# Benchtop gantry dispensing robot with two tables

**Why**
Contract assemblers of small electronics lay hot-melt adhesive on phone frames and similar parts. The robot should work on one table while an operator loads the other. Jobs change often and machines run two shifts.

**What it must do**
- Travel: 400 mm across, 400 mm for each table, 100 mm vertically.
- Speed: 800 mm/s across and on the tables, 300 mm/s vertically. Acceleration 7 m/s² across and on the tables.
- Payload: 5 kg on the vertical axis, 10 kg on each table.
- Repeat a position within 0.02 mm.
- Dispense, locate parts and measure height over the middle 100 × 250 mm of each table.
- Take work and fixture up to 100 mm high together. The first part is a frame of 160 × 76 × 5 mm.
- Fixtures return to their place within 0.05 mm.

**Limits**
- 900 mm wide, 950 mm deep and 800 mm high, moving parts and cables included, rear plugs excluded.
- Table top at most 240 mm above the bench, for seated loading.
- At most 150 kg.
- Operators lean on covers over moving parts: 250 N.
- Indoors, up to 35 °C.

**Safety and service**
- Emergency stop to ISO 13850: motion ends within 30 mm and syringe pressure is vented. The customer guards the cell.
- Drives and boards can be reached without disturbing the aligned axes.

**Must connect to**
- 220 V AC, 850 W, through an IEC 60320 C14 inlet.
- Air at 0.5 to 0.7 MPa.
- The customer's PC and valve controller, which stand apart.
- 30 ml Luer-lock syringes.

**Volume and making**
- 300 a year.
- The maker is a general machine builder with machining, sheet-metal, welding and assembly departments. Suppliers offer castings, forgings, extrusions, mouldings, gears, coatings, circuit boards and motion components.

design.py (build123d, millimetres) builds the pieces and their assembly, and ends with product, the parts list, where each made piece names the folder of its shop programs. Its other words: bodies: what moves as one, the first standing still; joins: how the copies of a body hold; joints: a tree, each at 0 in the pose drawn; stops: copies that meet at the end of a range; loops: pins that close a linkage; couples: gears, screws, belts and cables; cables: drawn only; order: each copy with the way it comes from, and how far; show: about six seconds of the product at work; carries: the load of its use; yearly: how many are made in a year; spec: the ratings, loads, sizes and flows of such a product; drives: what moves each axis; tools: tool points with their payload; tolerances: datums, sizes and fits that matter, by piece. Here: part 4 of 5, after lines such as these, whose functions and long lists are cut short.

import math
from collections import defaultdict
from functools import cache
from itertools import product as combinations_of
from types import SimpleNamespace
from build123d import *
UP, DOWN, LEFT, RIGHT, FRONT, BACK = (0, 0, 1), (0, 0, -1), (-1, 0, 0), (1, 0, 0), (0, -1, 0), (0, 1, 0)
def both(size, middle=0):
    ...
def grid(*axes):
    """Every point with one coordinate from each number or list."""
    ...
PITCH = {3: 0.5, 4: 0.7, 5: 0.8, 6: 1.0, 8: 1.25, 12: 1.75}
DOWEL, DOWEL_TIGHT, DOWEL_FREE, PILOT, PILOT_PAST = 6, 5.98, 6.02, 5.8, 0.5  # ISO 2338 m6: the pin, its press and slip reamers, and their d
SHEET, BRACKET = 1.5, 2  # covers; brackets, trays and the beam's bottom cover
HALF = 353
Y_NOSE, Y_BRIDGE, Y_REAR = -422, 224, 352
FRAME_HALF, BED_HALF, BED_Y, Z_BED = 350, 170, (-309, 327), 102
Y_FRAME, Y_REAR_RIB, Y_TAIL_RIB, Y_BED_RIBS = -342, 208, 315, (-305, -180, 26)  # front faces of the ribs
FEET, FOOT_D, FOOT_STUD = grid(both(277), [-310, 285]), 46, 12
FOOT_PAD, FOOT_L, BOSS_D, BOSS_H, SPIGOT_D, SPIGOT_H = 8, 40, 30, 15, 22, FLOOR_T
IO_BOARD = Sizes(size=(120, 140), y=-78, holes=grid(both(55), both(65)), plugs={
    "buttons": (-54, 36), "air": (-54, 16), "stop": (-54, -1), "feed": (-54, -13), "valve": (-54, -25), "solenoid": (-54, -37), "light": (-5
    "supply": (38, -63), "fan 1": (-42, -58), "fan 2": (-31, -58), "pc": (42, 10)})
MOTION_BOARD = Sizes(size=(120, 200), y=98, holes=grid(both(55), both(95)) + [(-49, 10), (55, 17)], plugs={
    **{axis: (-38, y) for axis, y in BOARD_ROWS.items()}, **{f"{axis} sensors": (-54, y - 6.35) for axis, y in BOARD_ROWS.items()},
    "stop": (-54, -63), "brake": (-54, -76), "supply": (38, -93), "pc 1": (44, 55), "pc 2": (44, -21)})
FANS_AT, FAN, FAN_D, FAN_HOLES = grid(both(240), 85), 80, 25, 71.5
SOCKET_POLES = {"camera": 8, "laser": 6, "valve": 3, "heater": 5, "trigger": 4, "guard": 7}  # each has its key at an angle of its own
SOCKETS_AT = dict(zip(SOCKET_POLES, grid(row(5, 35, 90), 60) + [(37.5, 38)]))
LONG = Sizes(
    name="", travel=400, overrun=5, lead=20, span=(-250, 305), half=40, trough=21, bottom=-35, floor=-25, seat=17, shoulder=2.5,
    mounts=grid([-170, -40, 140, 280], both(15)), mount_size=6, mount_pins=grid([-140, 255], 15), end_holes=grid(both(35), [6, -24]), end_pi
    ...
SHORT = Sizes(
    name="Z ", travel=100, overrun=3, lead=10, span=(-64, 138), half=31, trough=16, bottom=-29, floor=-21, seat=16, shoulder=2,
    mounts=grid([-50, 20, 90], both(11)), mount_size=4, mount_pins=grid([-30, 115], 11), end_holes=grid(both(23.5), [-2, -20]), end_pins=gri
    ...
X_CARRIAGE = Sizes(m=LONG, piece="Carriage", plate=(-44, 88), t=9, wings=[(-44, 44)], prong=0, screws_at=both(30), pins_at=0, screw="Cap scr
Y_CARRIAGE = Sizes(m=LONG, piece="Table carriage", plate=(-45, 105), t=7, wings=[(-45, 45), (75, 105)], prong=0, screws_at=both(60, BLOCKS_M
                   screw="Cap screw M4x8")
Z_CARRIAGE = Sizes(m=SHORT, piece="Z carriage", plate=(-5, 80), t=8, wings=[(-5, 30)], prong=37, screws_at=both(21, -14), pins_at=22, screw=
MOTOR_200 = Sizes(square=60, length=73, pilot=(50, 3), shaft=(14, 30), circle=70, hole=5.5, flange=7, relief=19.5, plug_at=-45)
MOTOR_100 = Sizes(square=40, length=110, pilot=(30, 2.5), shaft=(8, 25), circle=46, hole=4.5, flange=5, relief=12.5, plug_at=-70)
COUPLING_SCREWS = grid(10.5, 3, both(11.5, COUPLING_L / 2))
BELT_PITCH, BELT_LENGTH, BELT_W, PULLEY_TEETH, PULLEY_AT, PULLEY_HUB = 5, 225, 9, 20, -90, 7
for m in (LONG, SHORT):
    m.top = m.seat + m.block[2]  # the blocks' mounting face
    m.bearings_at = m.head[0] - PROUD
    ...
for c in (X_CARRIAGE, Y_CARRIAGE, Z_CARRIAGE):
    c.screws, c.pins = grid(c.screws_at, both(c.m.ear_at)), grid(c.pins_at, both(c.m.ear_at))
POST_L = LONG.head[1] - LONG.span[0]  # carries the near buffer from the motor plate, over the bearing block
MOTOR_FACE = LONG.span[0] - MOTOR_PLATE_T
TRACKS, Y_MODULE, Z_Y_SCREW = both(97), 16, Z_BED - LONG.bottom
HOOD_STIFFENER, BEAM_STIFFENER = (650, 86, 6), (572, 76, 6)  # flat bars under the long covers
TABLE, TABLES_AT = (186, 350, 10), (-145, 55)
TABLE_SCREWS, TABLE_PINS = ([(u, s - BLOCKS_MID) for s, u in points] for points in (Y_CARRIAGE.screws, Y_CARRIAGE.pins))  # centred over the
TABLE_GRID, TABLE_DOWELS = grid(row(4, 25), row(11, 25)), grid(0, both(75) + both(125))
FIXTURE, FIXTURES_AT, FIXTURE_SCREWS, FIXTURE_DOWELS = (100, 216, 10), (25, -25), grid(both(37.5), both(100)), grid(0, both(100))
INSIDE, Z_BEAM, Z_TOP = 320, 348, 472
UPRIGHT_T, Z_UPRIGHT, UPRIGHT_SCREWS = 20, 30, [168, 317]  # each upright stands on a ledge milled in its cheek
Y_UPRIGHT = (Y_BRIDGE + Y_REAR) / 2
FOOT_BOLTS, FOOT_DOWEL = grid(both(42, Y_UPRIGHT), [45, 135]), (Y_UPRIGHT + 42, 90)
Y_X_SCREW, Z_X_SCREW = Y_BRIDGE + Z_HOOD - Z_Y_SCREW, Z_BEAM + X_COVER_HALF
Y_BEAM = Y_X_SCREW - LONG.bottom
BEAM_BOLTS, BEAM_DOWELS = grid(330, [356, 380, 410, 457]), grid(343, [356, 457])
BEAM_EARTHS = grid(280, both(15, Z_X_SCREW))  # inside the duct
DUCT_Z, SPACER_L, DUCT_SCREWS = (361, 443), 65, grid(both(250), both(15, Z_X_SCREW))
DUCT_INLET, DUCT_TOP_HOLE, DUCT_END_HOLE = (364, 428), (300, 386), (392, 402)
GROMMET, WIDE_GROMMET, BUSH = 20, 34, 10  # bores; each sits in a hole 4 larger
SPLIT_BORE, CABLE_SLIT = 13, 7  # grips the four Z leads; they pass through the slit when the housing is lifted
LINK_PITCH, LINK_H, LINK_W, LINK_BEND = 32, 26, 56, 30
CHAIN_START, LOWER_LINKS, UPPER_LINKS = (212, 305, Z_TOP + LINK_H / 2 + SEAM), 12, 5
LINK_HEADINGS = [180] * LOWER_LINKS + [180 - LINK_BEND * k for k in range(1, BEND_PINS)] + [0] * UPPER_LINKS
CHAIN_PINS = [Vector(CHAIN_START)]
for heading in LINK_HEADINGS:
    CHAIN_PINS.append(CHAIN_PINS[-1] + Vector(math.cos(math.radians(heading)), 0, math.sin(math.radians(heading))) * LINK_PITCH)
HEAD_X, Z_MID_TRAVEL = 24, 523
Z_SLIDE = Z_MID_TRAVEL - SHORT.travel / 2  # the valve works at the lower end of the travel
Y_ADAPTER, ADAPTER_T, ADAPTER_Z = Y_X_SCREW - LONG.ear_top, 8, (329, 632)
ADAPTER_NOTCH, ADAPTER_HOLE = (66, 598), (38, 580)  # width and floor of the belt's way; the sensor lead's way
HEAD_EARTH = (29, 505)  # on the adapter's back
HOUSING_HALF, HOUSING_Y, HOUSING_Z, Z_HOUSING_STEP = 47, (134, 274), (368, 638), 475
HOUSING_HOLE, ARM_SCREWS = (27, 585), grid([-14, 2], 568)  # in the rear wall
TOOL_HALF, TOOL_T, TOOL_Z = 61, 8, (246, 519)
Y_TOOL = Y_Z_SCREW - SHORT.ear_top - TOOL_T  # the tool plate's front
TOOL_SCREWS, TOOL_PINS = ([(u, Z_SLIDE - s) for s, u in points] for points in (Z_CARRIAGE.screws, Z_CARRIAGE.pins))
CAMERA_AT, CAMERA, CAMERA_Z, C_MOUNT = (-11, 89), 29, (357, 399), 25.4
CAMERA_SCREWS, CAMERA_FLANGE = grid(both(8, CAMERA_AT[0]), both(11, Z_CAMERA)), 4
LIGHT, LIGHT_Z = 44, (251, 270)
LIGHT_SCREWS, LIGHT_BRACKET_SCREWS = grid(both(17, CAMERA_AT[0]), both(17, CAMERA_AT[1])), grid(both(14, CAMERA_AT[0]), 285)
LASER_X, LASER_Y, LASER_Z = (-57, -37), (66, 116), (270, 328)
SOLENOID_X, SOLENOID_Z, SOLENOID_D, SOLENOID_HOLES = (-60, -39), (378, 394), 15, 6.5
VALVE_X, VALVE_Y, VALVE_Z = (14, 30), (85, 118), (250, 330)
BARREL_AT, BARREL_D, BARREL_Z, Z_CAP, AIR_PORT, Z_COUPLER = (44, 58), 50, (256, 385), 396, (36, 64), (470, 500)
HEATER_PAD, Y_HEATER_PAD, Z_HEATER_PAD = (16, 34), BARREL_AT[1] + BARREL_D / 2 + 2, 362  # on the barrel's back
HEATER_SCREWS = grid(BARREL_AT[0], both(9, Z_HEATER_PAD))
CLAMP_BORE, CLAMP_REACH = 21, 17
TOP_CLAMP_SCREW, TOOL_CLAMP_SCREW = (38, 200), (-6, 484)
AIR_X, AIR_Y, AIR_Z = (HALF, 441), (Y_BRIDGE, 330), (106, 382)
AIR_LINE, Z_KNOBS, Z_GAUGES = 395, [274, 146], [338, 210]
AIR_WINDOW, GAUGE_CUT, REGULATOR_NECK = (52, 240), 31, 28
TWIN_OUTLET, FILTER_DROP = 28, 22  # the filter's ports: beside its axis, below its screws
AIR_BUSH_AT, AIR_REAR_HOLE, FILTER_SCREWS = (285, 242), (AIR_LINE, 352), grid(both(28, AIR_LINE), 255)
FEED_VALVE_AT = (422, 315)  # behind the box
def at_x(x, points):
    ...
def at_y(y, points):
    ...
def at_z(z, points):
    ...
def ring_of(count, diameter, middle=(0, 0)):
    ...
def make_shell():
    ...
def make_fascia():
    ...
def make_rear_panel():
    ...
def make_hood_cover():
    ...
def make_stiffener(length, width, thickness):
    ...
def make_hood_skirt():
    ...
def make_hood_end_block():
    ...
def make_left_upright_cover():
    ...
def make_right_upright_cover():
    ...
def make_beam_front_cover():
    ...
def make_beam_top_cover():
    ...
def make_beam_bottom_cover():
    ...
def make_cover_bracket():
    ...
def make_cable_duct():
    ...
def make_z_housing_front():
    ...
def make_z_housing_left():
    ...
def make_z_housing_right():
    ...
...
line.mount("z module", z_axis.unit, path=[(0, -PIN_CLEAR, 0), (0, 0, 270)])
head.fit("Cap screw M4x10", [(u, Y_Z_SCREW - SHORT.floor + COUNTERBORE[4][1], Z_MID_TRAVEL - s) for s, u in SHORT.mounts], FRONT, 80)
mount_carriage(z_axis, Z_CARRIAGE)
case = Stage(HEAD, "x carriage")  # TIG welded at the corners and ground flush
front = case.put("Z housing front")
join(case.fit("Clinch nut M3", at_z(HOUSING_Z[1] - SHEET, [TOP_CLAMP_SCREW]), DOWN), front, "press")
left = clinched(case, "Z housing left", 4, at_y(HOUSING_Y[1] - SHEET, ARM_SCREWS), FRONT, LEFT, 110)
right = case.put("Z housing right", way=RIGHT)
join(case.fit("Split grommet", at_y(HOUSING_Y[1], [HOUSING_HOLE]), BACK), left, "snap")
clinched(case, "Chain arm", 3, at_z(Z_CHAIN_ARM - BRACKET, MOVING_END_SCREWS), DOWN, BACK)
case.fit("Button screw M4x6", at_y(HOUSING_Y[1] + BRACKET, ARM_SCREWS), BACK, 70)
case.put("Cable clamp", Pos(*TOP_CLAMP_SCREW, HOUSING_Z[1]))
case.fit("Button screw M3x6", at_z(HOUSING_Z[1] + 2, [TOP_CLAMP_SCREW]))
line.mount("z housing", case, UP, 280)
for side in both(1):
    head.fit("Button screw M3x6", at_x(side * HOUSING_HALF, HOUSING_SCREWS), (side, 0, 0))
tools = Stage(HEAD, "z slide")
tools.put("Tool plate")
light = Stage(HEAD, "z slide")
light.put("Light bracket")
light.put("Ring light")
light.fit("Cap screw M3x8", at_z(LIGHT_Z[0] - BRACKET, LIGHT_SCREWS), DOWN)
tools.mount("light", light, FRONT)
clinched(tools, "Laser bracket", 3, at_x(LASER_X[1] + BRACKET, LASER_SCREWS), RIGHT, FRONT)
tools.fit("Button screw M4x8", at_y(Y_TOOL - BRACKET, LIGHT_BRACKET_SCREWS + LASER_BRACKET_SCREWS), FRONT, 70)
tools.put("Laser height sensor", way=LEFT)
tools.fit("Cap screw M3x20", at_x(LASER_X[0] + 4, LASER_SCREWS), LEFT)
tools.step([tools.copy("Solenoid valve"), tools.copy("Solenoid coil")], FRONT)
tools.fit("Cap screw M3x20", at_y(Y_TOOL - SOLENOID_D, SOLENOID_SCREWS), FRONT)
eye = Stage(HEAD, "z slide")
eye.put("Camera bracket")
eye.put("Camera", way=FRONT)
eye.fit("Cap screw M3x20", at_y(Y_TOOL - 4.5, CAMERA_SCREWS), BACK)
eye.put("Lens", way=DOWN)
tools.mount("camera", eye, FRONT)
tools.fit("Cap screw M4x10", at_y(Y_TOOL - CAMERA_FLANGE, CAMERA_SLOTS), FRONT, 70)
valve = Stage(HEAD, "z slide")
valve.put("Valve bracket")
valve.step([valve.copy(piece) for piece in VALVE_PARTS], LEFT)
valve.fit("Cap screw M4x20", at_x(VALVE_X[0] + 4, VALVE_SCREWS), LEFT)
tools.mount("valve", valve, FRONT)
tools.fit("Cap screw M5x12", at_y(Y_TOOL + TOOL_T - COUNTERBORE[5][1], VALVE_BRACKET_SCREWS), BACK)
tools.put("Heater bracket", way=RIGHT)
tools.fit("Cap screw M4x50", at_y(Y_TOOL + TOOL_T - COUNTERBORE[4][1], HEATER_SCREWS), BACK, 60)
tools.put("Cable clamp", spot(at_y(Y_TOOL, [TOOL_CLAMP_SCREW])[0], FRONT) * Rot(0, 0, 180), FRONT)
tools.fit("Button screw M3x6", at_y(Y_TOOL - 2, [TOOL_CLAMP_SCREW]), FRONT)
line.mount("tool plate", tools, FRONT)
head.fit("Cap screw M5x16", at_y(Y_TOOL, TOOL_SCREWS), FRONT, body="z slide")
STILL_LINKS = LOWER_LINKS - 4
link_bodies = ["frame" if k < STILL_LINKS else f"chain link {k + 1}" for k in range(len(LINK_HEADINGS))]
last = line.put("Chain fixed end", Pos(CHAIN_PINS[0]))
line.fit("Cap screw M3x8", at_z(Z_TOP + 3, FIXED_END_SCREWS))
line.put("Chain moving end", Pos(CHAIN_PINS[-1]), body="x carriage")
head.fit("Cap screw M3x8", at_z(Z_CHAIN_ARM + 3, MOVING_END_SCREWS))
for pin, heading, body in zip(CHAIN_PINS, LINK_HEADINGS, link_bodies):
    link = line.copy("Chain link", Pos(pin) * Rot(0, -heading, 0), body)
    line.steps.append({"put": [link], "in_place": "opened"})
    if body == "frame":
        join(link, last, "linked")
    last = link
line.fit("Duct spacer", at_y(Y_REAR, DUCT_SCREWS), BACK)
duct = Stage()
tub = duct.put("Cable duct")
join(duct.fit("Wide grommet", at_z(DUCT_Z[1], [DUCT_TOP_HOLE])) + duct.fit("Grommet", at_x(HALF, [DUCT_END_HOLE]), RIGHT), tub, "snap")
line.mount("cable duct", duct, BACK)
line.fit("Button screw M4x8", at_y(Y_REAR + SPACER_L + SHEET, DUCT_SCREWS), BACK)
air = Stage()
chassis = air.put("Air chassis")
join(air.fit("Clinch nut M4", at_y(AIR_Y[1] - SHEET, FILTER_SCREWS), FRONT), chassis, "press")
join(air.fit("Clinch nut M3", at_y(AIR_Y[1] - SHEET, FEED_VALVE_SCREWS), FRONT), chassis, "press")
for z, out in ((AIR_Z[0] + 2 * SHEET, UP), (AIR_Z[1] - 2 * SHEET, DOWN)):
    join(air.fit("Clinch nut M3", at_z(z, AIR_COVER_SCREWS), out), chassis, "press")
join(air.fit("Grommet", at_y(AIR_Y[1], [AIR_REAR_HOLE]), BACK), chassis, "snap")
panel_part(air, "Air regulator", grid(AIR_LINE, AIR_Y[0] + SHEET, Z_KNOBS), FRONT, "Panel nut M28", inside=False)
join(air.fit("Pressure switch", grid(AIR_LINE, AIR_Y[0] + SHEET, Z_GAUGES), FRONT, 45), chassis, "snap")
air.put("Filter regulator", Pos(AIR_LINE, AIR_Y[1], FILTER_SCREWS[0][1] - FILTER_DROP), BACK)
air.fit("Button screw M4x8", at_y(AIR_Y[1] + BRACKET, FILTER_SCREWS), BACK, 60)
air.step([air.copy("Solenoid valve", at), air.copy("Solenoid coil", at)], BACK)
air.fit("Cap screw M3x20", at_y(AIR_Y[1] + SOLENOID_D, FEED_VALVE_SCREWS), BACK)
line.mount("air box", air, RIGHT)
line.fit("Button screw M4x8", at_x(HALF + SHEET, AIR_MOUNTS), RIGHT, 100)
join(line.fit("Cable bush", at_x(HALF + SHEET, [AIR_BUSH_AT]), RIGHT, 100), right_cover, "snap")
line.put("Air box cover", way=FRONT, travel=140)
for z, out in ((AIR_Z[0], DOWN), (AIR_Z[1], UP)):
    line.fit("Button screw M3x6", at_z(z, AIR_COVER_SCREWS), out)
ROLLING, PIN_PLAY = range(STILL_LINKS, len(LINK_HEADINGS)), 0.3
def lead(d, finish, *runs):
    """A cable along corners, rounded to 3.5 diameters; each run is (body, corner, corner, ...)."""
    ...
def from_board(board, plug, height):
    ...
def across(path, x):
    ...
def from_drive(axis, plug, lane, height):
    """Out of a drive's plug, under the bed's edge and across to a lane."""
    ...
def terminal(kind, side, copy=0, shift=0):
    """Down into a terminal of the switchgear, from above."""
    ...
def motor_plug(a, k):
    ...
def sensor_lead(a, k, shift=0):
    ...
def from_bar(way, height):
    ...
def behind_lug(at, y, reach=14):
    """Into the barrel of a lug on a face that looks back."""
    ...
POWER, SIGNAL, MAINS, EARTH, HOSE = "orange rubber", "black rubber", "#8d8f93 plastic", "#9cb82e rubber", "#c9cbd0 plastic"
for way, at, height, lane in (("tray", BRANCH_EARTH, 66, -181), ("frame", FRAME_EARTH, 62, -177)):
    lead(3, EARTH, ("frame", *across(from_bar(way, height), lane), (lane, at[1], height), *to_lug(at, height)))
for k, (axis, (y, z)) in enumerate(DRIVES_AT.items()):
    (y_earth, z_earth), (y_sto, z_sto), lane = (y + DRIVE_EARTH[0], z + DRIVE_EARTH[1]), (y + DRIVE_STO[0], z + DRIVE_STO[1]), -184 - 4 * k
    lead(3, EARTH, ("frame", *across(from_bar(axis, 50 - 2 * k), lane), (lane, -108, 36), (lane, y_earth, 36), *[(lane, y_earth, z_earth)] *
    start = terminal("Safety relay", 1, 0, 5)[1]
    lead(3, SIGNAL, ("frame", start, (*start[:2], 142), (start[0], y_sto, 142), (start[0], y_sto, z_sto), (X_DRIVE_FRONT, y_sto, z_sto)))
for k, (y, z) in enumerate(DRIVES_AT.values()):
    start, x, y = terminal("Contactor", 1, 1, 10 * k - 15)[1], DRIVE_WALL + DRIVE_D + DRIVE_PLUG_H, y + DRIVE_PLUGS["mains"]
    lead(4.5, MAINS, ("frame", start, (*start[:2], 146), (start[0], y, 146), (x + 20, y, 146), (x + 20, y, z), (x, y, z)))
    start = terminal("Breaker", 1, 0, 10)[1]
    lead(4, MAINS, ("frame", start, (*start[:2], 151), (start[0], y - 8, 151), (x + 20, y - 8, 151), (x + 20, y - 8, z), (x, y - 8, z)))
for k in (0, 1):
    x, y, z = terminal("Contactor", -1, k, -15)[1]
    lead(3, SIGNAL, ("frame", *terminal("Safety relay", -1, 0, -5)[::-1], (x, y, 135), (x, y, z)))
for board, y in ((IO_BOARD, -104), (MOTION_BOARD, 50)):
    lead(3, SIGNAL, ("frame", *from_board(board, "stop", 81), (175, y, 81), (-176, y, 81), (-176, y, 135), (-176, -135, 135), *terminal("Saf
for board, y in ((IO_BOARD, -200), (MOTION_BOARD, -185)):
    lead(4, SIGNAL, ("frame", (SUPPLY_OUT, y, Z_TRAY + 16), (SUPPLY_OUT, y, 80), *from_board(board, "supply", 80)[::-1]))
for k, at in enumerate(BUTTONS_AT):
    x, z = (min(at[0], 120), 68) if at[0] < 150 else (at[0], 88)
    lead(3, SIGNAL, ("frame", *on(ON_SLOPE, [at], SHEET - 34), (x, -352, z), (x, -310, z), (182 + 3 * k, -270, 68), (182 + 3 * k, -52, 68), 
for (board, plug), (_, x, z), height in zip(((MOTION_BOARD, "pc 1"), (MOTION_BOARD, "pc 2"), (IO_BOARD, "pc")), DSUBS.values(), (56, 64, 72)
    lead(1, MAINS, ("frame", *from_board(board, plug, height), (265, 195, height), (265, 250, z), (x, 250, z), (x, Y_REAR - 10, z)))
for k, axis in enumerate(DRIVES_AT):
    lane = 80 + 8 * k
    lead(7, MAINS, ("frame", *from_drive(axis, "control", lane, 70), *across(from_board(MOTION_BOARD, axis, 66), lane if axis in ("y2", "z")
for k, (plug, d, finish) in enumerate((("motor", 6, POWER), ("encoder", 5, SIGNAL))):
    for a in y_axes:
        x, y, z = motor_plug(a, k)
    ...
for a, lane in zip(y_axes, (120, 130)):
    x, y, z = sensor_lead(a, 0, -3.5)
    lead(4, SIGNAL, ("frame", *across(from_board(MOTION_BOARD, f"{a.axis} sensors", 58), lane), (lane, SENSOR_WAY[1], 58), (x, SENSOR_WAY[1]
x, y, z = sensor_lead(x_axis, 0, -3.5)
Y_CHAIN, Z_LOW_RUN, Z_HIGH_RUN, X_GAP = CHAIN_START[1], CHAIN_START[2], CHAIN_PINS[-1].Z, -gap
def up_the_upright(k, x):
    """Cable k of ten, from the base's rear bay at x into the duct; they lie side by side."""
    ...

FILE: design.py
def through_chain(k, start, end):
    """Runs for cable or hose k of twelve: start ends in the duct, end goes on from the chain, with x from the head's middle."""
    y, lift, (x, _), (_, y_duct, z_duct) = Y_CHAIN + 7 * (k // 2 - 2.5), 3.3 * (-1) ** k, DUCT_TOP_HOLE, start[-1]
    x += 7 * (k // 3 - 1.5)
    runs = [("frame", *start, (x, y_duct, z_duct), (x, y_duct, Z_TOP + 8), (CHAIN_START[0] + 68, y, Z_LOW_RUN + lift), (CHAIN_PINS[STILL_LINKS].X + 10, y, Z_LOW_RUN + lift))]
    for j in ROLLING:
        at = Pos(CHAIN_PINS[j]) * Rot(0, -LINK_HEADINGS[j], 0)
        runs.append((link_bodies[j], *((at * Pos(s, y - Y_CHAIN, -lift)).position for s in both(3, LINK_PITCH / 2))))
    first = [(CHAIN_PINS[-1].X - HEAD_X + 14, y, Z_HIGH_RUN - lift), (end[0][0], y, Z_HIGH_RUN - lift)]
    return runs + [("x carriage", *(head.point(*p) for p in first + end))]


def into_housing(k, end):
    x, z = ring_of(4, 7.6, HOUSING_HOLE)[(1, 3, 0, 2)[k]]
    return [(x, HOUSING_Y[1] + 6, z), *([(x, end[0][1], z)] if k < 2 else []), *end]


for k, (plug, d, finish) in enumerate((("motor", 6, POWER), ("encoder", 5, SIGNAL))):
    lane = -30 - 8 * k
    lead(d, finish, *through_chain(10 - k, from_drive("z", plug, lane, 66) + up_the_upright(k, lane), into_housing(k, [tuple(motor_plug(z_axis, k) - HEAD.position)])))
x, y, z = sensor_lead(z_axis, 0, -3.5) - HEAD.position
lead(4, SIGNAL, *through_chain(8, across(from_board(MOTION_BOARD, "z sensors", 70), 245) + up_the_upright(2, 245),
                              into_housing(2, [(x - 3, 262, HOUSING_HOLE[1]), (x + 6, 235, ADAPTER_HOLE[1] - 6), (x + 6, y, ADAPTER_HOLE[1] - 12), (x, y, z)])))
lane, y = -140, Y_TAIL_RIB - 10  # the bridge's earth lead keeps off the tail rib's edges
climb = [(lane, y, 70), (0, y, 70), (INSIDE - 20, y, 78), *up_the_upright(9, INSIDE)]
lead(3, EARTH, ("frame", *across(from_bar("bridge", 72), lane), *climb, *behind_lug(BEAM_EARTHS[0], Y_REAR, climb[-1][1] - Y_REAR - 4)))
lead(3, EARTH, *through_chain(11, behind_lug(BEAM_EARTHS[1], Y_REAR, 36)[::-1], into_housing(3, [(24, 266, HOUSING_HOLE[1]), (40, 250, 560), *behind_lug(HEAD_EARTH, Y_ADAPTER, 20)])))
lead(3, SIGNAL, ("frame", *across(from_board(MOTION_BOARD, "brake", 86), -174), (-174, -116, 86), (-174, -116, 140), *terminal("Contactor", 1, 0, 15)))
start, (x, y, z) = terminal("Contactor", -1, 1, 15)[1], from_drive("z", "motor", 0, 0)[0]
lead(3, SIGNAL, ("frame", start, (*start[:2], 139), (x + 12, y, 139), (x + 12, y, z), (x, y, z)))


def to_tool(k, slot, d, finish, start, *end):
    """Over the Z housing through the clamp, then in a free arch down to a tool."""
    a, b = ring_of(7, 13)[slot] if slot < 7 else (0, 0)
    x, z = TOP_CLAMP_SCREW[0] + CLAMP_REACH + a, HOUSING_Z[1] + SHEET + CLAMP_BORE / 2 + b
    over = [(x + 10, 250, z - 5), (x, 222, z), (x, 175, z), (x + 4, 138, z + 18), (x, 110 - b, z + 18), (x - 6, 106 - b, z - 6)]
    lead(d, finish, *through_chain(k, start, over), ("z slide", *(head.point(*p) for p in end)))


def from_socket(name, k):
    x, z = SOCKETS_AT[name]
    return [(x, Y_REAR - 16, z)] + up_the_upright(k, x)


def from_output(name, k, lane):
    return across(from_board(IO_BOARD, name, 70), lane) + up_the_upright(k, lane)


def down_to(x, y, z, height):
    return [(x, y, z + height), (x, y, z)]


X_CLIP, Y_CLIP, X_SOLENOID, Y_SOLENOID = TOOL_CLAMP_SCREW[0] - CLAMP_REACH, Y_TOOL - 12, sum(SOLENOID_X) / 2, Y_TOOL - SOLENOID_D / 2
X_VALVE, Y_VALVE = sum(VALVE_X) / 2, sum(VALVE_Y) / 2


def to_clip(a, b):
    """Beside the camera's cable, then over to the clip on the tool plate."""
    return [(10 + a, Y_CLIP - 5 + b, 524), (5 + a, Y_CLIP - 4 + b, 512), *down_to(X_CLIP + a, Y_CLIP + b, 470, 27)]


to_tool(0, 3, 6, "#9a55b5 rubber", from_socket("camera", 3), (0, 91, 505), *down_to(*CAMERA_AT, CAMERA_Z[1] + 32, 40))
to_tool(1, 4, 4, MAINS, from_socket("laser", 4), *to_clip(-4, -3), (-50, 100, 428), (-58, 104, 345), (-76, 112, 305), (-70, 110, 286), (LASER_X[0], 108, 286))
to_tool(2, 6, 5, MAINS, from_socket("valve", 5), *down_to(TOOL_HALF - 7, Y_VALVE + 8, 420, 100), *down_to(X_VALVE, Y_VALVE + 8, VALVE_Z[1] + 10, 25))
to_tool(3, 0, 4, "#b5a898 rubber", from_socket("heater", 6), *down_to(AIR_PORT[0] + 12, AIR_PORT[1] + 10, 460, 60), *down_to(BARREL_AT[0], BARREL_AT[1] - BARREL_D / 2 - 4, BARREL_Z[1] - 1, 22))
to_tool(4, 2, 4, SIGNAL, from_output("light", 7, 255), *to_clip(4, -3), *down_to(CAMERA_AT[0] - 19, 106, LIGHT_Z[1], 170))  # two cores
to_tool(5, 5, 3, SIGNAL, from_output("solenoid", 8, 250), *to_clip(0, 5), *down_to(X_SOLENOID, Y_SOLENOID, SOLENOID_Z[1] + 36, 18))

# Air: hand valve, filter-regulator, two regulators each with a pressure switch; then pressure to the syringe and cooling air to the valve, each through a solenoid valve
Y_PORTS = AIR_Y[0] + SHEET + 52
for k, (z, z_gauge) in enumerate(zip(Z_KNOBS, Z_GAUGES)):
    x, z_hole, z_port = AIR_LINE + 4, AIR_REAR_HOLE[1] + 4 - 8 * k, FILTER_SCREWS[0][1] - FILTER_DROP - 6 + 12 * k
    x_port, y_loop = AIR_LINE + TWIN_OUTLET, 408 - 10 * k
    lead(6, HOSE, ("frame", (x_port, AIR_Y[1] + 40, z_port), (x_port, y_loop, z_port), (x, y_loop, z_hole), (x, 312, z_hole), (x + 5, 300 + 8 * k, z), (x + 5, Y_PORTS, z)))
    lead(4, HOSE, ("frame", (AIR_LINE, Y_PORTS - 18, z + 17.5), (AIR_LINE, Y_PORTS - 18, z + 28), (AIR_LINE, Y_PORTS + 14, z + 36), (AIR_LINE, Y_PORTS + 14, z_gauge), (AIR_LINE, Y_PORTS - 16, z_gauge)))
    y_end, z_end = DUCT_END_HOLE[0] - 4 + 7 * k, DUCT_END_HOLE[1]
    start = [(x - 13, Y_PORTS, z), (x - 13, 300 + 8 * k, z), (x - 8, 312, z_hole), (x - 8, y_end, z_hole), (x - 8, y_end, z_end), (HALF - 10, y_end, z_end)]
    if k:
        (x_in, x_out), y_feed, z_feed = both(5.5, FEED_VALVE_AT[0]), AIR_Y[1] + SOLENOID_D / 2, FEED_VALVE_AT[1] - 20
        lead(4, HOSE, ("frame", *start[:3], (x - 8, 376, z_hole), (x_in, 376, z_feed - 20), *down_to(x_in, y_feed, z_feed, -20)))
        start = [*down_to(x_out, y_feed, z_feed, -20)[::-1], (x_out, y_end, z_feed - 20), (x_out, y_end, z_end), start[-1]]
        to_tool(6, 1, 4, HOSE, start, *down_to(*AIR_PORT, Z_COUPLER[1], 20))
    else:
        to_tool(7, 7, 4, SIGNAL, start, *to_clip(0, 0), (X_SOLENOID - 5.5, 88, 430), (X_SOLENOID - 5.5, 88, 345), *down_to(X_SOLENOID - 5.5, Y_SOLENOID, SOLENOID_Z[0] - 12, -21))
    y, z_bush = AIR_BUSH_AT[0] - 2 + 4 * k, AIR_BUSH_AT[1]
    lead(3, SIGNAL, ("frame", (AIR_LINE - 10, Y_PORTS - 28, z_gauge), (AIR_LINE - 10, 268, z_gauge), (AIR_LINE - 22, y, z_gauge + 12 * (2 * k - 1)), (AIR_LINE - 22, y, z_bush), (X_GAP - 3, y, z_bush),
                     (X_GAP - 3, y, 80), (235, y, 80), *across(from_board(IO_BOARD, "air", 80), 235)[::-1]))
y, z_bush = AIR_BUSH_AT[0], AIR_BUSH_AT[1] + 3
lead(3, SIGNAL, ("frame", *across(from_board(IO_BOARD, "feed", 84), 230), (230, y, 84), (X_GAP - 3, y, 84), (X_GAP - 3, y, z_bush), (AIR_LINE - 26, y, z_bush), (AIR_LINE - 26, 305, 300),
                 (AIR_LINE, 305, AIR_REAR_HOLE[1]), (AIR_LINE, 362, AIR_REAR_HOLE[1]), *((FEED_VALVE_AT[0], y, AIR_REAR_HOLE[1]) for y in (362, y_feed + 7))))
lead(4, SIGNAL, ("z slide", *(head.point(*p) for p in [*down_to(X_SOLENOID + 5.5, Y_SOLENOID, SOLENOID_Z[0] - 12, -30)[::-1], (4, Y_SOLENOID + 2, 336), (12, Y_SOLENOID - 4, 385),
                                                       *down_to(X_VALVE, Y_VALVE - 8, VALVE_Z[1] + 10, 45)])))


# ======== Pieces
AL, EXTRUDED, DC01, S235, C45, GALVANISED = "aluminium 6061-T6", "aluminium 6063-T6", "steel DC01", "mild steel S235", "steel C45", "galvanised steel DX51D"
BLUE, WHITE, GREY, BLACK, OXIDE = "#343d55 paint", "#f1f2f5 paint", "dark grey paint", "#39393c anodised", "blackened steel"
SERVO_200 = "AC servo motor 200 W, 60 mm flange, 0.64 N m, 3000 rpm, with 17-bit encoder"
SERVO_100 = "AC servo motor 100 W, 40 mm flange, 0.32 N m, 3000 rpm, with 17-bit encoder and 24 V brake 0.32 N m"
SCREW_15, SCREW_12 = "ground ball screw 15 mm, lead 20, C5, with preloaded nut", "ground ball screw 12 mm, lead 10, C5, with preloaded nut"
JET_VALVE = "piezo jet valve for hot melt, with 30 ml syringe heater 24 V 80 W, thermostat and thermal fuse"
SOLENOID, TWIN_BUTTON = "3/2 solenoid valve 24 V 1 W, shut and venting without power", "double push button switch 22 mm with pilot lens and clip-on contact block, 24 V"


def made(folder, material, finish):
    return {"folder": folder, "material": material, "finish": finish}


def bought(name, finish, material, grams, threads=()):
    return {"bought": name, "finish": finish, "material": material, "grams": grams} | ({"threads": threads} if threads else {})


def thread(male, d, pitch, start, end):
    return {"male": male, "d": d, "pitch": pitch, "from": list(start), "to": list(end)}


def axial(male, d, pitch, start, end):
    return thread(male, d, pitch, (0, 0, start), (0, 0, end))


def holes(points, out, size, depth):
    return [thread(False, size, PITCH[size], p, Vector(p) - Vector(out) * depth) for p in points]


def c_mount(male, length):  # 1-32 UN
    return thread(male, C_MOUNT, round(C_MOUNT / 32, 3), (*CAMERA_AT, CAMERA_Z[0] - 12), (*CAMERA_AT, CAMERA_Z[0] - 12 + length))


pieces = {
    "Shell": made("shell", DC01, BLUE),
    "Fascia": made("fascia", DC01, BLUE),
    "Rear panel": made("rear_panel", GALVANISED, "zinc steel"),
    "Hood cover": made("hood_cover", DC01, BLUE),
    "Hood stiffener": made("hood_stiffener", S235, BLUE),
    "Hood skirt": made("hood_skirt", DC01, BLUE),
    "Hood end block": made("hood_end_block", AL, BLACK),
    "Left upright cover": made("left_upright_cover", DC01, WHITE),
    "Right upright cover": made("right_upright_cover", DC01, WHITE),
    "Beam front cover": made("beam_front_cover", DC01, WHITE),
    "Beam cover stiffener": made("beam_cover_stiffener", S235, WHITE),
    "Beam top cover": made("beam_top_cover", EXTRUDED, WHITE),
    "Beam bottom cover": made("beam_bottom_cover", DC01, WHITE),
    "Z housing front": made("z_housing_front", DC01, WHITE),
    "Z housing left": made("z_housing_left", DC01, WHITE),
    "Z housing right": made("z_housing_right", DC01, WHITE),
    "Air chassis": made("air_chassis", DC01, WHITE),
    "Air box cover": made("air_cover", DC01, WHITE),
    "Cable duct": made("cable_duct", DC01, BLUE),
    "Cover bracket": made("cover_bracket", DC01, "zinc steel"),
    "Chain arm": made("chain_arm", DC01, WHITE),
    "Table": made("table", AL, BLACK),
    "Fixture": made("fixture", "phenolic laminate", "#d98a55 plastic"),
    "Tool plate": made("tool_plate", AL, BLACK),
    "Camera bracket": made("camera_bracket", AL, BLACK),
    "Valve bracket": made("valve_bracket", AL, BLACK),
    "Heater bracket": made("heater_bracket", "phenolic laminate", "black plastic"),
    "Z adapter": made("z_adapter", AL, BLACK),
    "Motor plate": made("motor_plate", AL, BLACK),
    "Light bracket": made("light_bracket", DC01, OXIDE),
    "Laser bracket": made("laser_bracket", DC01, OXIDE),
    "Floor plate": made("floor", S235, GREY),
    "Bed plate": made("bed", S235, GREY),
    "Front rib": made("front_rib", S235, GREY),
    "Bed rib": made("bed_rib", S235, GREY),
    "Rear rib": made("rear_rib", S235, GREY),
    "Left cheek": made("left_cheek", S235, GREY),
    "Right cheek": made("right_cheek", S235, GREY),
    "Nose lug": made("nose_lug", S235, GREY),
    "Foot boss": made("foot_boss", S235, GREY),
    "Left upright": made("left_upright", AL, WHITE),
    "Right upright": made("right_upright", AL, WHITE),
    "Beam": made("beam", EXTRUDED, BLACK),
    "Module body": made("module_body", EXTRUDED, BLACK),
    "Z module body": made("z_module_body", EXTRUDED, BLACK),
    "Tail block": made("tail_block", C45, OXIDE),
    "Z tail block": made("z_tail_block", C45, OXIDE),
    "Nut housing": made("nut_housing", AL, BLACK),
    "Z nut housing": made("z_nut_housing", AL, BLACK),
    "Carriage": made("carriage", AL, BLACK),
    "Table carriage": made("table_carriage", AL, BLACK),
    "Z carriage": made("z_carriage", AL, BLACK),
    "Bearing block": made("bearing_block", C45, OXIDE),
    "Z bearing block": made("z_bearing_block", C45, OXIDE),
    "Z motor plate": made("z_motor_plate", S235, OXIDE),
    "Bearing retainer": made("bearing_retainer", S235, OXIDE),
    "Z bearing retainer": made("z_bearing_retainer", S235, OXIDE),
    "Sensor flag": made("flag", DC01, OXIDE),
    "Drive tray": made("drive_tray", GALVANISED, "zinc steel"),
    "Board tray": made("board_tray", GALVANISED, "zinc steel"),
    "IO board": made("io_board", "FR4", "green plastic"),
    "Motion board": made("motion_board", "FR4", "green plastic"),
    "Tail rib": made("tail_rib", S235, GREY),
    "Servo motor": bought(SERVO_200, "black paint", "aluminium", 850),
    "Servo motor shaft": bought(SERVO_200, "steel", "steel", 85),
    "Z servo motor": bought(SERVO_100, "black paint", "aluminium", 660),
    "Z servo motor shaft": bought(SERVO_100, "steel", "steel", 26),
    "Ball screw": bought(SCREW_15, "steel", "steel", 710, [thread(True, LONG.journal, 1, (LONG.head[0] - LONG.lock_nut[1] - 1.5, 0, 0), (LONG.head[0] + 1, 0, 0))]),
    "Ball nut": bought(SCREW_15, "steel", "steel", 200),
    "Guide rail": bought("EGR15U profile rail, 15 mm x 550, class H", "steel", "hardened steel", 680),
    "Guide block": bought("EGH15CA guide block for 15 mm profile rail, class H, with wipers", "steel", "hardened steel", 150, holes(block_holes(LONG), UP, LONG.rail_size, LONG.block_tap)),
    "Lock nut": bought("bearing lock nut RN12, M12x1", OXIDE, "steel", 12, [axial(False, LONG.journal, 1, 0, LONG.lock_nut[1])]),
    "Circlip": bought("circlip DIN 471 for shaft 10", OXIDE, "spring steel", 0.4) | {"flexible": True},
    "Z ball screw": bought(SCREW_12, "steel", "steel", 190, [thread(True, SHORT.journal, 1, (SHORT.head[0] - SHORT.lock_nut[1] - 1.5, 0, 0), (SHORT.head[0] + 1, 0, 0))]),
    "Z ball nut": bought(SCREW_12, "steel", "steel", 120),
    "Z guide rail": bought("MGN12 profile rail, 12 mm x 196", "steel", "hardened steel", 125),
    "Z guide block": bought("MGN12C guide block for 12 mm profile rail, with wipers", "steel", "hardened steel", 34, holes(block_holes(SHORT), UP, SHORT.rail_size, SHORT.block_tap)),
    "Z lock nut": bought("bearing lock nut RN8, M8x1", OXIDE, "steel", 5, [axial(False, SHORT.journal, 1, 0, SHORT.lock_nut[1])]),
    "Z circlip": bought("circlip DIN 471 for shaft 6", OXIDE, "spring steel", 0.2) | {"flexible": True},
    "Bearing 7001 outer ring": bought("angular contact ball bearing 7001, 12 x 28 x 8, sealed", "steel", "steel", 16),
    "Bearing 7001 inner ring": bought("angular contact ball bearing 7001, 12 x 28 x 8, sealed", "steel", "steel", 7),
    "Bearing 708 outer ring": bought("angular contact ball bearing 708, 8 x 22 x 7, sealed", "steel", "steel", 8),
    "Bearing 708 inner ring": bought("angular contact ball bearing 708, 8 x 22 x 7, sealed", "steel", "steel", 4),
    "Bearing 6000 outer ring": {"bought": "BEARING 6000"},
    "Bearing 6000 inner ring": {"bought": "BEARING 6000"},
    "Bearing 626 outer ring": {"bought": "BEARING 626"},
    "Bearing 626 inner ring": {"bought": "BEARING 626"},
    "Coupling": bought("clamping disc coupling 30 x 34, bores 14 and 10, 4 N m", "aluminium", "aluminium", 50, holes([(x, -0.5, z) for x, _, z in COUPLING_SCREWS], BACK, 3, 8)),
    "Screw pulley": bought("timing pulley HTD 5M, 20 teeth, bore 6", "aluminium", "aluminium", 26, holes([(10, 0, PULLEY_HUB / 2)], RIGHT, 4, 7)),
    "Motor pulley": bought("timing pulley HTD 5M, 20 teeth, bore 8", "aluminium", "aluminium", 26, holes([(10, 0, PULLEY_HUB / 2)], RIGHT, 4, 6)),
    "Timing belt": bought("toothed belt HTD 225-5M-9", "black rubber", "rubber CR", 8),
    "Bumper": bought("urethane buffer 10 x 5 on an M4 stud", "#c9a23a plastic", "TPU", 1.5, [axial(True, 4, 0.7, 0, -6)]),
    "Long bumper": bought("urethane buffer 14 x 25, 90 Shore A, on a steel base with an M6 stud", "#c9a23a plastic", "TPU", 8, [axial(True, 6, 1, 0, -9)]),
    "Buffer post": bought("hexagon spacer M6 x 70, male and female", "zinc steel", "steel", 46, [axial(True, 6, 1, 0, -9), axial(False, 6, 1, POST_L, POST_L - 15)]),
    "Slot sensor": bought("optical slot sensor 24 V NPN, 6 mm slot, home and limit switch", "black plastic", "PBT", 6),
    "Chain link": bought("drag chain link 20 x 44, R60", "#303032 plastic", "PA6", 16),
    "Chain fixed end": bought("drag chain end bracket with pins", "#303032 plastic", "PA6", 14),
    "Chain moving end": bought("drag chain end bracket with eyes", "#303032 plastic", "PA6", 14),
    "Camera": bought("GigE camera 1.3 megapixel, C-mount, 3 W", "aluminium", "aluminium", 90, holes(at_y(CAMERA_AT[1] + CAMERA / 2, CAMERA_SCREWS), BACK, 3, 5) + [c_mount(False, 7)]),
    "Lens": bought("C-mount macro lens, 14 mm field", "black paint", "aluminium", 110, [c_mount(True, 4)]),
    "Ring light": bought("LED ring light 24 V 2 W", "black paint", "aluminium", 55, holes(at_z(LIGHT_Z[0], LIGHT_SCREWS), DOWN, 3, 8)),
    "Laser height sensor": bought("laser displacement sensor 24 V, 50 mm stand-off", "#55555a plastic", "PBT", 70),
    "Solenoid valve": bought(SOLENOID, "aluminium", "aluminium", 20),
    "Solenoid coil": bought(SOLENOID, "black plastic", "PBT", 30),
    "Valve actuator": bought(JET_VALVE, "#6a5a4b paint", "stainless steel", 150),
    "Nozzle block": bought(JET_VALVE, "#3a3a3c paint", "stainless steel", 90),
    "Feed block": bought(JET_VALVE, "stainless steel", "stainless steel", 120),
    "Syringe heater": bought(JET_VALVE, "#5b5858 paint", "aluminium", 380, holes(at_y(Y_HEATER_PAD, HEATER_SCREWS), BACK, 4, 10)),
    "Heater plug": bought(JET_VALVE, "stainless steel", "stainless steel", 25),
    "Syringe": bought(JET_VALVE, "aluminium", "aluminium", 50),
    "Heater cap": bought(JET_VALVE, "#38383c paint", "aluminium", 45),
    "Air adapter": bought(JET_VALVE, "stainless steel", "stainless steel", 70),
    "Air coupler": bought(JET_VALVE, "black plastic", "PBT", 10),
    "Cable clamp": bought("nylon P-clip 21 mm", "white plastic", "PA6", 2),
    "Workpiece": bought("phone frame", "aluminium", "aluminium", 40) | {"prop": True},
    "Side plunger": bought("lateral spring plunger 6 mm, press fit, 3 mm pin, 5 N", "stainless steel", "stainless steel", 1),
    "Push button": bought("steel push button switch 19 mm with plug-on lead, 24 V", "stainless steel", "stainless steel", 22, [axial(True, 19, 1, 0, -14)]),
    "Emergency stop button": bought("emergency stop switch 22 mm, two NC contacts in a clip-on block", "#e0323c plastic", "PA6", 40, [axial(True, 22, 1, 2, -14)]),
    "Stop collar": bought("yellow collar 44 mm", "#f2c230 plastic", "PA6", 3),
    "Power switch": bought(TWIN_BUTTON, "black plastic", "PA6", 45, [axial(True, 22, 1, 0, -14)]),
    "On key": bought(TWIN_BUTTON, "#4fa552 plastic", "PA6", 1),
    "Off key": bought(TWIN_BUTTON, "#e0484c plastic", "PA6", 1),
    "Pilot lens": bought(TWIN_BUTTON, "white plastic", "PC", 1),
    "Panel nut M16": bought("panel nut M16x1", "nickel", "brass", 2.8, [axial(False, 16, 1, 0, 3)]),
    "Panel nut M19": bought("panel nut M19x1", "nickel", "brass", 3.4, [axial(False, 19, 1, 0, 3)]),
    "Panel nut M22": bought("panel nut M22x1", "nickel", "brass", 4, [axial(False, 22, 1, 0, 3)]),
    "Panel nut M28": bought("panel nut M28x1", "nickel", "brass", 4, [axial(False, 28, 1, 0, 3)]),
    "Mains inlet": bought("IEC C14 mains inlet with 6.3 A fuse and switch, snap-in, with insulating boot, 250 V", "black plastic", "PA6 V0", 30),
    "Pressure switch": bought("digital pressure switch 24 V, 1 MPa, with snap-in panel adapter", "#dcdad4 plastic", "PBT", 45),
    "Air regulator": bought("precision air regulator, 0.8 MPa, panel mount", "#c4c4c2 paint", "aluminium", 140, [axial(True, REGULATOR_NECK, 1, -SHEET, 6)]),
    "Filter regulator": bought("air filter-regulator with bracket and lockable shut-off and exhaust valve, 8 mm inlet", "aluminium", "aluminium", 260),
    "Levelling foot": bought("levelling foot 46 mm, M12 stud, rubber sole", "black paint", "steel", 110, [axial(True, FOOT_STUD, PITCH[FOOT_STUD], FOOT_PAD, FOOT_L)]),
    "Grommet": bought("cable grommet, bore 20", "black rubber", "rubber EPDM", 2),
    "Split grommet": bought("split cable grommet, bore 13", "black rubber", "rubber EPDM", 3),
    "Wide grommet": bought("cable grommet, bore 34", "black rubber", "rubber EPDM", 3),
    "Cable bush": bought("cable grommet, bore 10", "black rubber", "rubber EPDM", 1),
    "Servo drive": bought("AC servo driver 220 V, 1.6 A rated, 5.8 A peak, with earth screw, control supply, STO, stop and over-travel inputs, brake and encoder outputs", "#2c2c30 plastic", "PC V0", 780),
    "DIN rail": bought("top-hat rail 35 x 7.5 x 156", "zinc steel", "steel", 52),
    "Breaker": bought("two-pole circuit breaker C6, 230 V, DIN clip", "#d8d8d4 plastic", "PA6 V0", 210),
    "Contactor": bought("three-pole mini contactor 9 A, 24 V coil with diode, DIN clip", "#77797c plastic", "PA6 V0", 220),
    "Safety relay": bought("two-channel safety relay 24 V, two instant and two delayed contacts, DIN clip", "#f2c230 plastic", "PA6 V0", 180),
    "Mains filter": bought("EMC mains filter 250 V 6 A", "nickel", "steel", 130),
    "Power supply": bought("enclosed power supply 220 V to 24 V 4.5 A", "aluminium", "aluminium", 340),
    "Earth lug": bought("earth ring terminal M4", "tin", "copper", 1),
    "Toothed washer": bought("toothed lock washer DIN 6797 A, M4", "zinc steel", "spring steel", 0.1),
    "Earth bar": bought("earth terminal bar, nine spring clamps for 2.5 mm2", "brass", "brass", 70),
    "Mains coupler socket": bought("locking mains connector 250 V 16 A, three poles, earth makes first: socket with ears", "black plastic", "PA6 V0", 18),
    "Mains coupler plug": bought("locking mains connector 250 V 16 A, three poles, earth makes first: plug with shrouded contacts", "black plastic", "PA6 V0", 18),
    "Fan": bought("fan 80 x 25, 24 V 2 W, with M4 inserts", "black plastic", "PBT", 85, holes(at_z(0, FAN_SCREWS), DOWN, 4, FAN_D)),
    "Fan filter guard": bought("filter grille 80 mm", "black plastic", "ABS", 14),
    "Motion socket": bought("D-sub 37 socket for ribbon cable", "nickel", "steel", 18),
    "Motion plug": bought("D-sub 37 plug for ribbon cable", "nickel", "steel", 18),
    "IO socket": bought("D-sub 25 socket for ribbon cable", "nickel", "steel", 13),
    **{f"{name.capitalize()} socket": bought(f"circular panel socket, M16, {poles} poles, keyed", "nickel", "brass", 20, [axial(True, 16, 1, 0, -10)]) for name, poles in SOCKET_POLES.items()},
    "Duct spacer": bought("hexagon spacer M4 x 65, male and female", "zinc steel", "steel", 27, [axial(True, 4, 0.7, 0, -6), axial(False, 4, 0.7, SPACER_L, SPACER_L - 10)]),
    "Cap screw M3x8": {"bought": "ISO4762 M3x8"},
    "Cap screw M3x20": {"bought": "ISO4762 M3x20"},
    "Cap screw M4x8": {"bought": "ISO4762 M4x8"},
    "Cap screw M4x10": {"bought": "ISO4762 M4x10"},
    "Cap screw M4x16": {"bought": "ISO4762 M4x16"},
    "Cap screw M4x20": {"bought": "ISO4762 M4x20"},
    "Cap screw M4x30": {"bought": "ISO4762 M4x30"},
    "Cap screw M4x50": {"bought": "ISO4762 M4x50"},
    "Cap screw M5x12": {"bought": "ISO4762 M5x12"},
    "Cap screw M5x16": {"bought": "ISO4762 M5x16", "finish": "stainless steel"},
    "Cap screw M6x16": {"bought": "ISO4762 M6x16"},
    "Cap screw M8x25": {"bought": "ISO4762 M8x25"},
    "Button screw M3x6": {"bought": "ISO7380 M3x6", "finish": "stainless steel"},
    "Button screw M4x6": {"bought": "ISO7380 M4x6", "finish": "stainless steel"},
    "Button screw M4x8": {"bought": "ISO7380 M4x8", "finish": "stainless steel"},
    "Set screw": {"bought": "ISO4026 M4x6"},
    "Dowel 6x10": {"bought": "ISO2338 6x10"},
    "Dowel 6x12": {"bought": "ISO2338 6x12"},
    "Diamond pin": bought("diamond locating pin 6 x 12, shank m6, head g6", "steel", "hardened steel", 2.3),
    "Clinch nut M3": {"bought": "CLINCH M3"},
    "Clinch nut M4": {"bought": "CLINCH M4"},
    "Standoff": {"bought": "STANDOFF M3x10"},
    "Foot nut": {"bought": "ISO4035 M12"},
    "Earth stud": {"bought": "STUD M4x10"},
    "Nut M3": {"bought": "ISO4032 M3"},
    "Nut M4": {"bought": "ISO4032 M4"},
}


def fits(size, points, grade="H7", position=0.03):
    return [{"at": list(at), "d": size, "size": grade, "position": position} for at in points]


def faces(band, *points):
    return [{"at": at, "place": band} for at in points]


def drawing(datums, *features):
    return {"general": "ISO 2768-mK", "datums": datums, "features": sum(features, [])}


def sunk(points, out):
    """Points a little way down the holes that open at these."""
    return [tuple(Vector(p) - Vector(out) * 3) for p in points]


def doweled(seat, size, points, *features, position=0.03):
    """A piece that two pins locate, from the face that it sits on."""
    return drawing([seat, *points[:2]], fits(size, points, position=position), *features)

tolerances = {
    **{c.piece: doweled((c.m.blocks_at[1], 0, c.m.top), DOWEL_TIGHT, sunk(at_z(c.m.ear_top, c.pins), UP)) for c in (X_CARRIAGE, Y_CARRIAGE, Z_CARRIAGE)},
    "Table": doweled((0, 0, 0), DOWEL_FREE, sunk(at_z(TABLE[2], TABLE_PINS + TABLE_DOWELS), UP)),
    "Fixture": doweled((0, 0, 0), DOWEL_TIGHT, sunk(at_z(0, FIXTURE_DOWELS), DOWN)),
    "Z adapter": doweled((0, Y_ADAPTER, Z_X_SCREW), DOWEL_FREE, sunk(on_beam(X_CARRIAGE.pins, Y_ADAPTER), BACK), fits(DOWEL_TIGHT, sunk(on_adapter(SHORT.mount_pins), FRONT))),
    "Tool plate": doweled((0, Y_TOOL + TOOL_T, Z_SLIDE), DOWEL_FREE, sunk(at_y(Y_TOOL + TOOL_T, TOOL_PINS), BACK)),
    "Bed plate": doweled((TRACKS[0], 0, Z_BED), DOWEL_TIGHT, sunk([at for track in TRACKS for at in on_bed(track, LONG.mount_pins)], UP), position=0.05),
    "Beam": doweled((0, Y_BEAM, Z_X_SCREW), DOWEL_TIGHT, sunk(on_beam(LONG.mount_pins), FRONT), *(fits(DOWEL_TIGHT, at_x(x, BEAM_DOWELS)) for x in both(INSIDE - 3)),
                    faces(0.05, *grid(both(INSIDE), Y_BEAM + 3, Z_X_SCREW)), position=0.06),
    "Motor plate": doweled((LONG.span[0], 0, -30), DOWEL_FREE, sunk(at_x(MOTOR_FACE, LONG.end_pins), LEFT), fits(MOTOR_200.pilot[0], [(MOTOR_FACE + 3, 0, 0)])),
    "Bearing block": drawing([(LONG.head[0] + 3, 0, LONG.floor), (LONG.head[0] + 3, LONG.trough - TROUGH_PLAY, 0), (LONG.head[0], 0, -20)],
                             fits(LONG.bearing[1], [(LONG.head[0] + 3, 0, 0)], "H6"), faces(0.015, *grid(LONG.head[0] + 3, both(LONG.trough - TROUGH_PLAY), 0))),
    "Z bearing block": doweled((SHORT.head[1], 0, -20), DOWEL_FREE, sunk(at_x(SHORT.head[0], SHORT.end_pins), LEFT), fits(SHORT.bearing[1], [(SHORT.head[0] + 3, 0, 0)], "H6")),
}
for m, body, tail in ((LONG, "Module body", "Tail block"), (SHORT, "Z module body", "Z tail block")):
    tolerances[body] = doweled((0, 0, m.bottom), DOWEL_FREE, sunk(at_z(m.bottom, m.mount_pins), DOWN), fits(DOWEL_TIGHT, at_x(m.span[0] + 3, m.end_pins) + at_x(m.span[1] - 3, m.end_pins)),
                               faces(0.025, (0, 0, m.floor), *grid(0, both(m.trough), 0), *grid(10, both(m.rail_at), m.seat)), position=0.05 if m is LONG else 0.03)
    tolerances[tail] = doweled((m.tail[0], 0, m.floor), DOWEL_FREE, sunk(at_x(m.tail[0], m.end_pins), LEFT), fits(m.tail_bearing[1], [(m.tail[0] + 3, 0, 0)]))
for side, hand in zip(both(1), ("Left", "Right")):
    face, ledge = (side * INSIDE, Y_UPRIGHT, 120), (side * (INSIDE + 1.5), Y_UPRIGHT, Z_UPRIGHT)
    tolerances[f"{hand} cheek"] = drawing([face, ledge], fits(DOWEL_TIGHT, at_x(side * (INSIDE - 3), [FOOT_DOWEL])), faces(0.03, face, ledge))
    tolerances[f"{hand} upright"] = drawing([face, ledge], fits(DOWEL_FREE, at_x(side * (INSIDE + 3), [FOOT_DOWEL, *BEAM_DOWELS])))

if __name__ == "__main__":
    assembly = Compound(children=[
        *[at * make_shell() for at in places["Shell"]],  # Shell
        *[at * make_fascia() for at in places["Fascia"]],  # Fascia
        *[at * make_rear_panel() for at in places["Rear panel"]],  # Rear panel
        *[at * make_hood_cover() for at in places["Hood cover"]],  # Hood cover
        *[at * make_stiffener(*HOOD_STIFFENER) for at in places["Hood stiffener"]],  # Hood stiffener
        *[at * make_hood_skirt() for at in places["Hood skirt"]],  # Hood skirt
        *[at * make_hood_end_block() for at in places["Hood end block"]],  # Hood end block
        *[at * make_left_upright_cover() for at in places["Left upright cover"]],  # Left upright cover
        *[at * make_right_upright_cover() for at in places["Right upright cover"]],  # Right upright cover
        *[at * make_beam_front_cover() for at in places["Beam front cover"]],  # Beam front cover
        *[at * make_stiffener(*BEAM_STIFFENER) for at in places["Beam cover stiffener"]],  # Beam cover stiffener
        *[at * make_beam_top_cover() for at in places["Beam top cover"]],  # Beam top cover
        *[at * make_beam_bottom_cover() for at in places["Beam bottom cover"]],  # Beam bottom cover
        *[at * make_z_housing_front() for at in places["Z housing front"]],  # Z housing front
        *[at * make_z_housing_left() for at in places["Z housing left"]],  # Z housing left
        *[at * make_z_housing_right() for at in places["Z housing right"]],  # Z housing right
        *[at * make_air_chassis() for at in places["Air chassis"]],  # Air chassis
        *[at * make_air_cover() for at in places["Air box cover"]],  # Air box cover
        *[at * make_cable_duct() for at in places["Cable duct"]],  # Cable duct
        *[at * make_cover_bracket() for at in places["Cover bracket"]],  # Cover bracket
        *[at * make_chain_arm() for at in places["Chain arm"]],  # Chain arm
        *[at * make_table() for at in places["Table"]],  # Table
        *[at * make_fixture() for at in places["Fixture"]],  # Fixture
        *[at * make_tool_plate() for at in places["Tool plate"]],  # Tool plate
        *[at * make_camera_bracket() for at in places["Camera bracket"]],  # Camera bracket
        *[at * make_valve_bracket() for at in places["Valve bracket"]],  # Valve bracket
        *[at * make_heater_bracket() for at in places["Heater bracket"]],  # Heater bracket
        *[at * make_z_adapter() for at in places["Z adapter"]],  # Z adapter
        *[at * make_motor_plate() for at in places["Motor plate"]],  # Motor plate
        *[at * make_light_bracket() for at in places["Light bracket"]],  # Light bracket
        *[at * make_laser_bracket() for at in places["Laser bracket"]],  # Laser bracket
        *[at * make_floor() for at in places["Floor plate"]],  # Floor plate
        *[at * make_bed() for at in places["Bed plate"]],  # Bed plate
        *[at * make_front_rib() for at in places["Front rib"]],  # Front rib
        *[at * make_bed_rib() for at in places["Bed rib"]],  # Bed rib
        *[at * make_rear_rib() for at in places["Rear rib"]],  # Rear rib
        *[at * make_left_cheek() for at in places["Left cheek"]],  # Left cheek
        *[at * make_right_cheek() for at in places["Right cheek"]],  # Right cheek
        *[at * make_nose_lug() for at in places["Nose lug"]],  # Nose lug
        *[at * make_foot_boss() for at in places["Foot boss"]],  # Foot boss
        *[at * make_left_upright() for at in places["Left upright"]],  # Left upright
        *[at * make_right_upright() for at in places["Right upright"]],  # Right upright
        *[at * make_beam() for at in places["Beam"]],  # Beam
        *[at * make_module_body(LONG) for at in places["Module body"]],  # Module body
        *[at * make_module_body(SHORT) for at in places["Z module body"]],  # Z module body
        *[at * make_tail_block(LONG) for at in places["Tail block"]],  # Tail block
        *[at * make_tail_block(SHORT) for at in places["Z tail block"]],  # Z tail block
        *[at * make_nut_housing(LONG) for at in places["Nut housing"]],  # Nut housing
        *[at * make_nut_housing(SHORT) for at in places["Z nut housing"]],  # Z nut housing
        *[at * make_carriage(X_CARRIAGE) for at in places["Carriage"]],  # Carriage
        *[at * make_carriage(Y_CARRIAGE) for at in places["Table carriage"]],  # Table carriage
        *[at * make_carriage(Z_CARRIAGE) for at in places["Z carriage"]],  # Z carriage
        *[at * make_bearing_block() for at in places["Bearing block"]],  # Bearing block
        *[at * make_z_bearing_block() for at in places["Z bearing block"]],  # Z bearing block
        *[at * make_z_motor_plate() for at in places["Z motor plate"]],  # Z motor plate
        *[at * make_bearing_retainer(LONG) for at in places["Bearing retainer"]],  # Bearing retainer
        *[at * make_bearing_retainer(SHORT) for at in places["Z bearing retainer"]],  # Z bearing retainer
        *[at * make_flag() for at in places["Sensor flag"]],  # Sensor flag
        *[at * make_drive_tray() for at in places["Drive tray"]],  # Drive tray
        *[at * make_board_tray() for at in places["Board tray"]],  # Board tray
        *[at * make_board(IO_BOARD) for at in places["IO board"]],  # IO board
        *[at * make_board(MOTION_BOARD) for at in places["Motion board"]],  # Motion board
        *[at * make_tail_rib() for at in places["Tail rib"]],  # Tail rib
        *[at * make_motor(MOTOR_200) for at in places["Servo motor"]],  # Servo motor
        *[at * make_motor_shaft(MOTOR_200) for at in places["Servo motor shaft"]],  # Servo motor shaft
        *[at * make_motor(MOTOR_100) for at in places["Z servo motor"]],  # Z servo motor
        *[at * make_motor_shaft(MOTOR_100) for at in places["Z servo motor shaft"]],  # Z servo motor shaft
        *[at * make_ball_screw(LONG) for at in places["Ball screw"]],  # Ball screw
        *[at * make_ball_nut(LONG) for at in places["Ball nut"]],  # Ball nut
        *[at * make_rail(LONG) for at in places["Guide rail"]],  # Guide rail
        *[at * make_guide_block(LONG) for at in places["Guide block"]],  # Guide block
        *[at * make_lock_nut(LONG) for at in places["Lock nut"]],  # Lock nut
        *[at * make_circlip(LONG.tail_bearing[0]) for at in places["Circlip"]],  # Circlip
        *[at * make_ball_screw(SHORT) for at in places["Z ball screw"]],  # Z ball screw
        *[at * make_ball_nut(SHORT) for at in places["Z ball nut"]],  # Z ball nut
        *[at * make_rail(SHORT) for at in places["Z guide rail"]],  # Z guide rail
        *[at * make_guide_block(SHORT) for at in places["Z guide block"]],  # Z guide block
        *[at * make_lock_nut(SHORT) for at in places["Z lock nut"]],  # Z lock nut
        *[at * make_circlip(SHORT.tail_bearing[0]) for at in places["Z circlip"]],  # Z circlip
        *[at * make_outer_ring(*LONG.bearing) for at in places["Bearing 7001 outer ring"]],  # Bearing 7001 outer ring
        *[at * make_inner_ring(*LONG.bearing) for at in places["Bearing 7001 inner ring"]],  # Bearing 7001 inner ring
        *[at * make_outer_ring(*SHORT.bearing) for at in places["Bearing 708 outer ring"]],  # Bearing 708 outer ring
        *[at * make_inner_ring(*SHORT.bearing) for at in places["Bearing 708 inner ring"]],  # Bearing 708 inner ring
        *[at * make_outer_ring(*LONG.tail_bearing) for at in places["Bearing 6000 outer ring"]],  # Bearing 6000 outer ring
        *[at * make_inner_ring(*LONG.tail_bearing) for at in places["Bearing 6000 inner ring"]],  # Bearing 6000 inner ring
        *[at * make_outer_ring(*SHORT.tail_bearing) for at in places["Bearing 626 outer ring"]],  # Bearing 626 outer ring
        *[at * make_inner_ring(*SHORT.tail_bearing) for at in places["Bearing 626 inner ring"]],  # Bearing 626 inner ring
        *[at * make_coupling() for at in places["Coupling"]],  # Coupling
        *[at * make_pulley(SHORT.drive_end[0]) for at in places["Screw pulley"]],  # Screw pulley
        *[at * make_pulley(MOTOR_100.shaft[0]) for at in places["Motor pulley"]],  # Motor pulley
        *[at * make_belt() for at in places["Timing belt"]],  # Timing belt
        *[at * make_bumper(*SHORT.bumper) for at in places["Bumper"]],  # Bumper
        *[at * make_bumper(*LONG.bumper) for at in places["Long bumper"]],  # Long bumper
        *[at * make_spacer(6, POST_L) for at in places["Buffer post"]],  # Buffer post
        *[at * make_slot_sensor() for at in places["Slot sensor"]],  # Slot sensor
        *[at * make_chain_link() for at in places["Chain link"]],  # Chain link
        *[at * make_chain_fixed_end() for at in places["Chain fixed end"]],  # Chain fixed end
        *[at * make_chain_moving_end() for at in places["Chain moving end"]],  # Chain moving end
        *[at * make_camera() for at in places["Camera"]],  # Camera
        *[at * make_lens() for at in places["Lens"]],  # Lens
        *[at * make_ring_light() for at in places["Ring light"]],  # Ring light
        *[at * make_laser_sensor() for at in places["Laser height sensor"]],  # Laser height sensor
        *[at * make_solenoid_valve() for at in places["Solenoid valve"]],  # Solenoid valve
        *[at * make_solenoid_coil() for at in places["Solenoid coil"]],  # Solenoid coil
        *[at * make_valve_actuator() for at in places["Valve actuator"]],  # Valve actuator
        *[at * make_nozzle_block() for at in places["Nozzle block"]],  # Nozzle block
        *[at * make_feed_block() for at in places["Feed block"]],  # Feed block
        *[at * make_syringe_heater() for at in places["Syringe heater"]],  # Syringe heater
        *[at * make_heater_plug() for at in places["Heater plug"]],  # Heater plug
        *[at * make_syringe() for at in places["Syringe"]],  # Syringe
        *[at * make_heater_cap() for at in places["Heater cap"]],  # Heater cap
        *[at * make_air_adapter() for at in places["Air adapter"]],  # Air adapter
        *[at * make_air_coupler() for at in places["Air coupler"]],  # Air coupler
        *[at * make_cable_clamp() for at in places["Cable clamp"]],  # Cable clamp
        *[at * make_workpiece() for at in places["Workpiece"]],  # Workpiece
        *[at * make_side_plunger() for at in places["Side plunger"]],  # Side plunger
        *[at * make_push_button() for at in places["Push button"]],  # Push button
        *[at * make_emergency_stop() for at in places["Emergency stop button"]],  # Emergency stop button
        *[at * make_stop_collar() for at in places["Stop collar"]],  # Stop collar
        *[at * make_power_switch() for at in places["Power switch"]],  # Power switch
        *[at * make_switch_key() for at in places["On key"]],  # On key
        *[at * make_switch_key() for at in places["Off key"]],  # Off key
        *[at * make_pilot_lens() for at in places["Pilot lens"]],  # Pilot lens
        *[at * make_nut(16, 19) for at in places["Panel nut M16"]],  # Panel nut M16
        *[at * make_nut(19, 22) for at in places["Panel nut M19"]],  # Panel nut M19
        *[at * make_nut(22, 26) for at in places["Panel nut M22"]],  # Panel nut M22
        *[at * make_nut(28, 31) for at in places["Panel nut M28"]],  # Panel nut M28
        *[at * make_mains_inlet() for at in places["Mains inlet"]],  # Mains inlet
        *[at * make_pressure_switch() for at in places["Pressure switch"]],  # Pressure switch
        *[at * make_air_regulator() for at in places["Air regulator"]],  # Air regulator
        *[at * make_filter_regulator() for at in places["Filter regulator"]],  # Filter regulator
        *[at * make_foot() for at in places["Levelling foot"]],  # Levelling foot
        *[at * make_grommet(GROMMET) for at in places["Grommet"]],  # Grommet
        *[at * make_grommet(GROMMET, bore=SPLIT_BORE) for at in places["Split grommet"]],  # Split grommet
        *[at * make_grommet(WIDE_GROMMET) for at in places["Wide grommet"]],  # Wide grommet
        *[at * make_grommet(BUSH, 2 * SHEET) for at in places["Cable bush"]],  # Cable bush
        *[at * make_servo_drive() for at in places["Servo drive"]],  # Servo drive
        *[at * make_din_rail() for at in places["DIN rail"]],  # DIN rail
        *[at * make_switchgear("Breaker") for at in places["Breaker"]],  # Breaker
        *[at * make_switchgear("Contactor") for at in places["Contactor"]],  # Contactor
        *[at * make_switchgear("Safety relay") for at in places["Safety relay"]],  # Safety relay
        *[at * make_mains_filter() for at in places["Mains filter"]],  # Mains filter
        *[at * make_power_supply() for at in places["Power supply"]],  # Power supply
        *[at * make_earth_lug() for at in places["Earth lug"]],  # Earth lug
        *[at * make_toothed_washer() for at in places["Toothed washer"]],  # Toothed washer
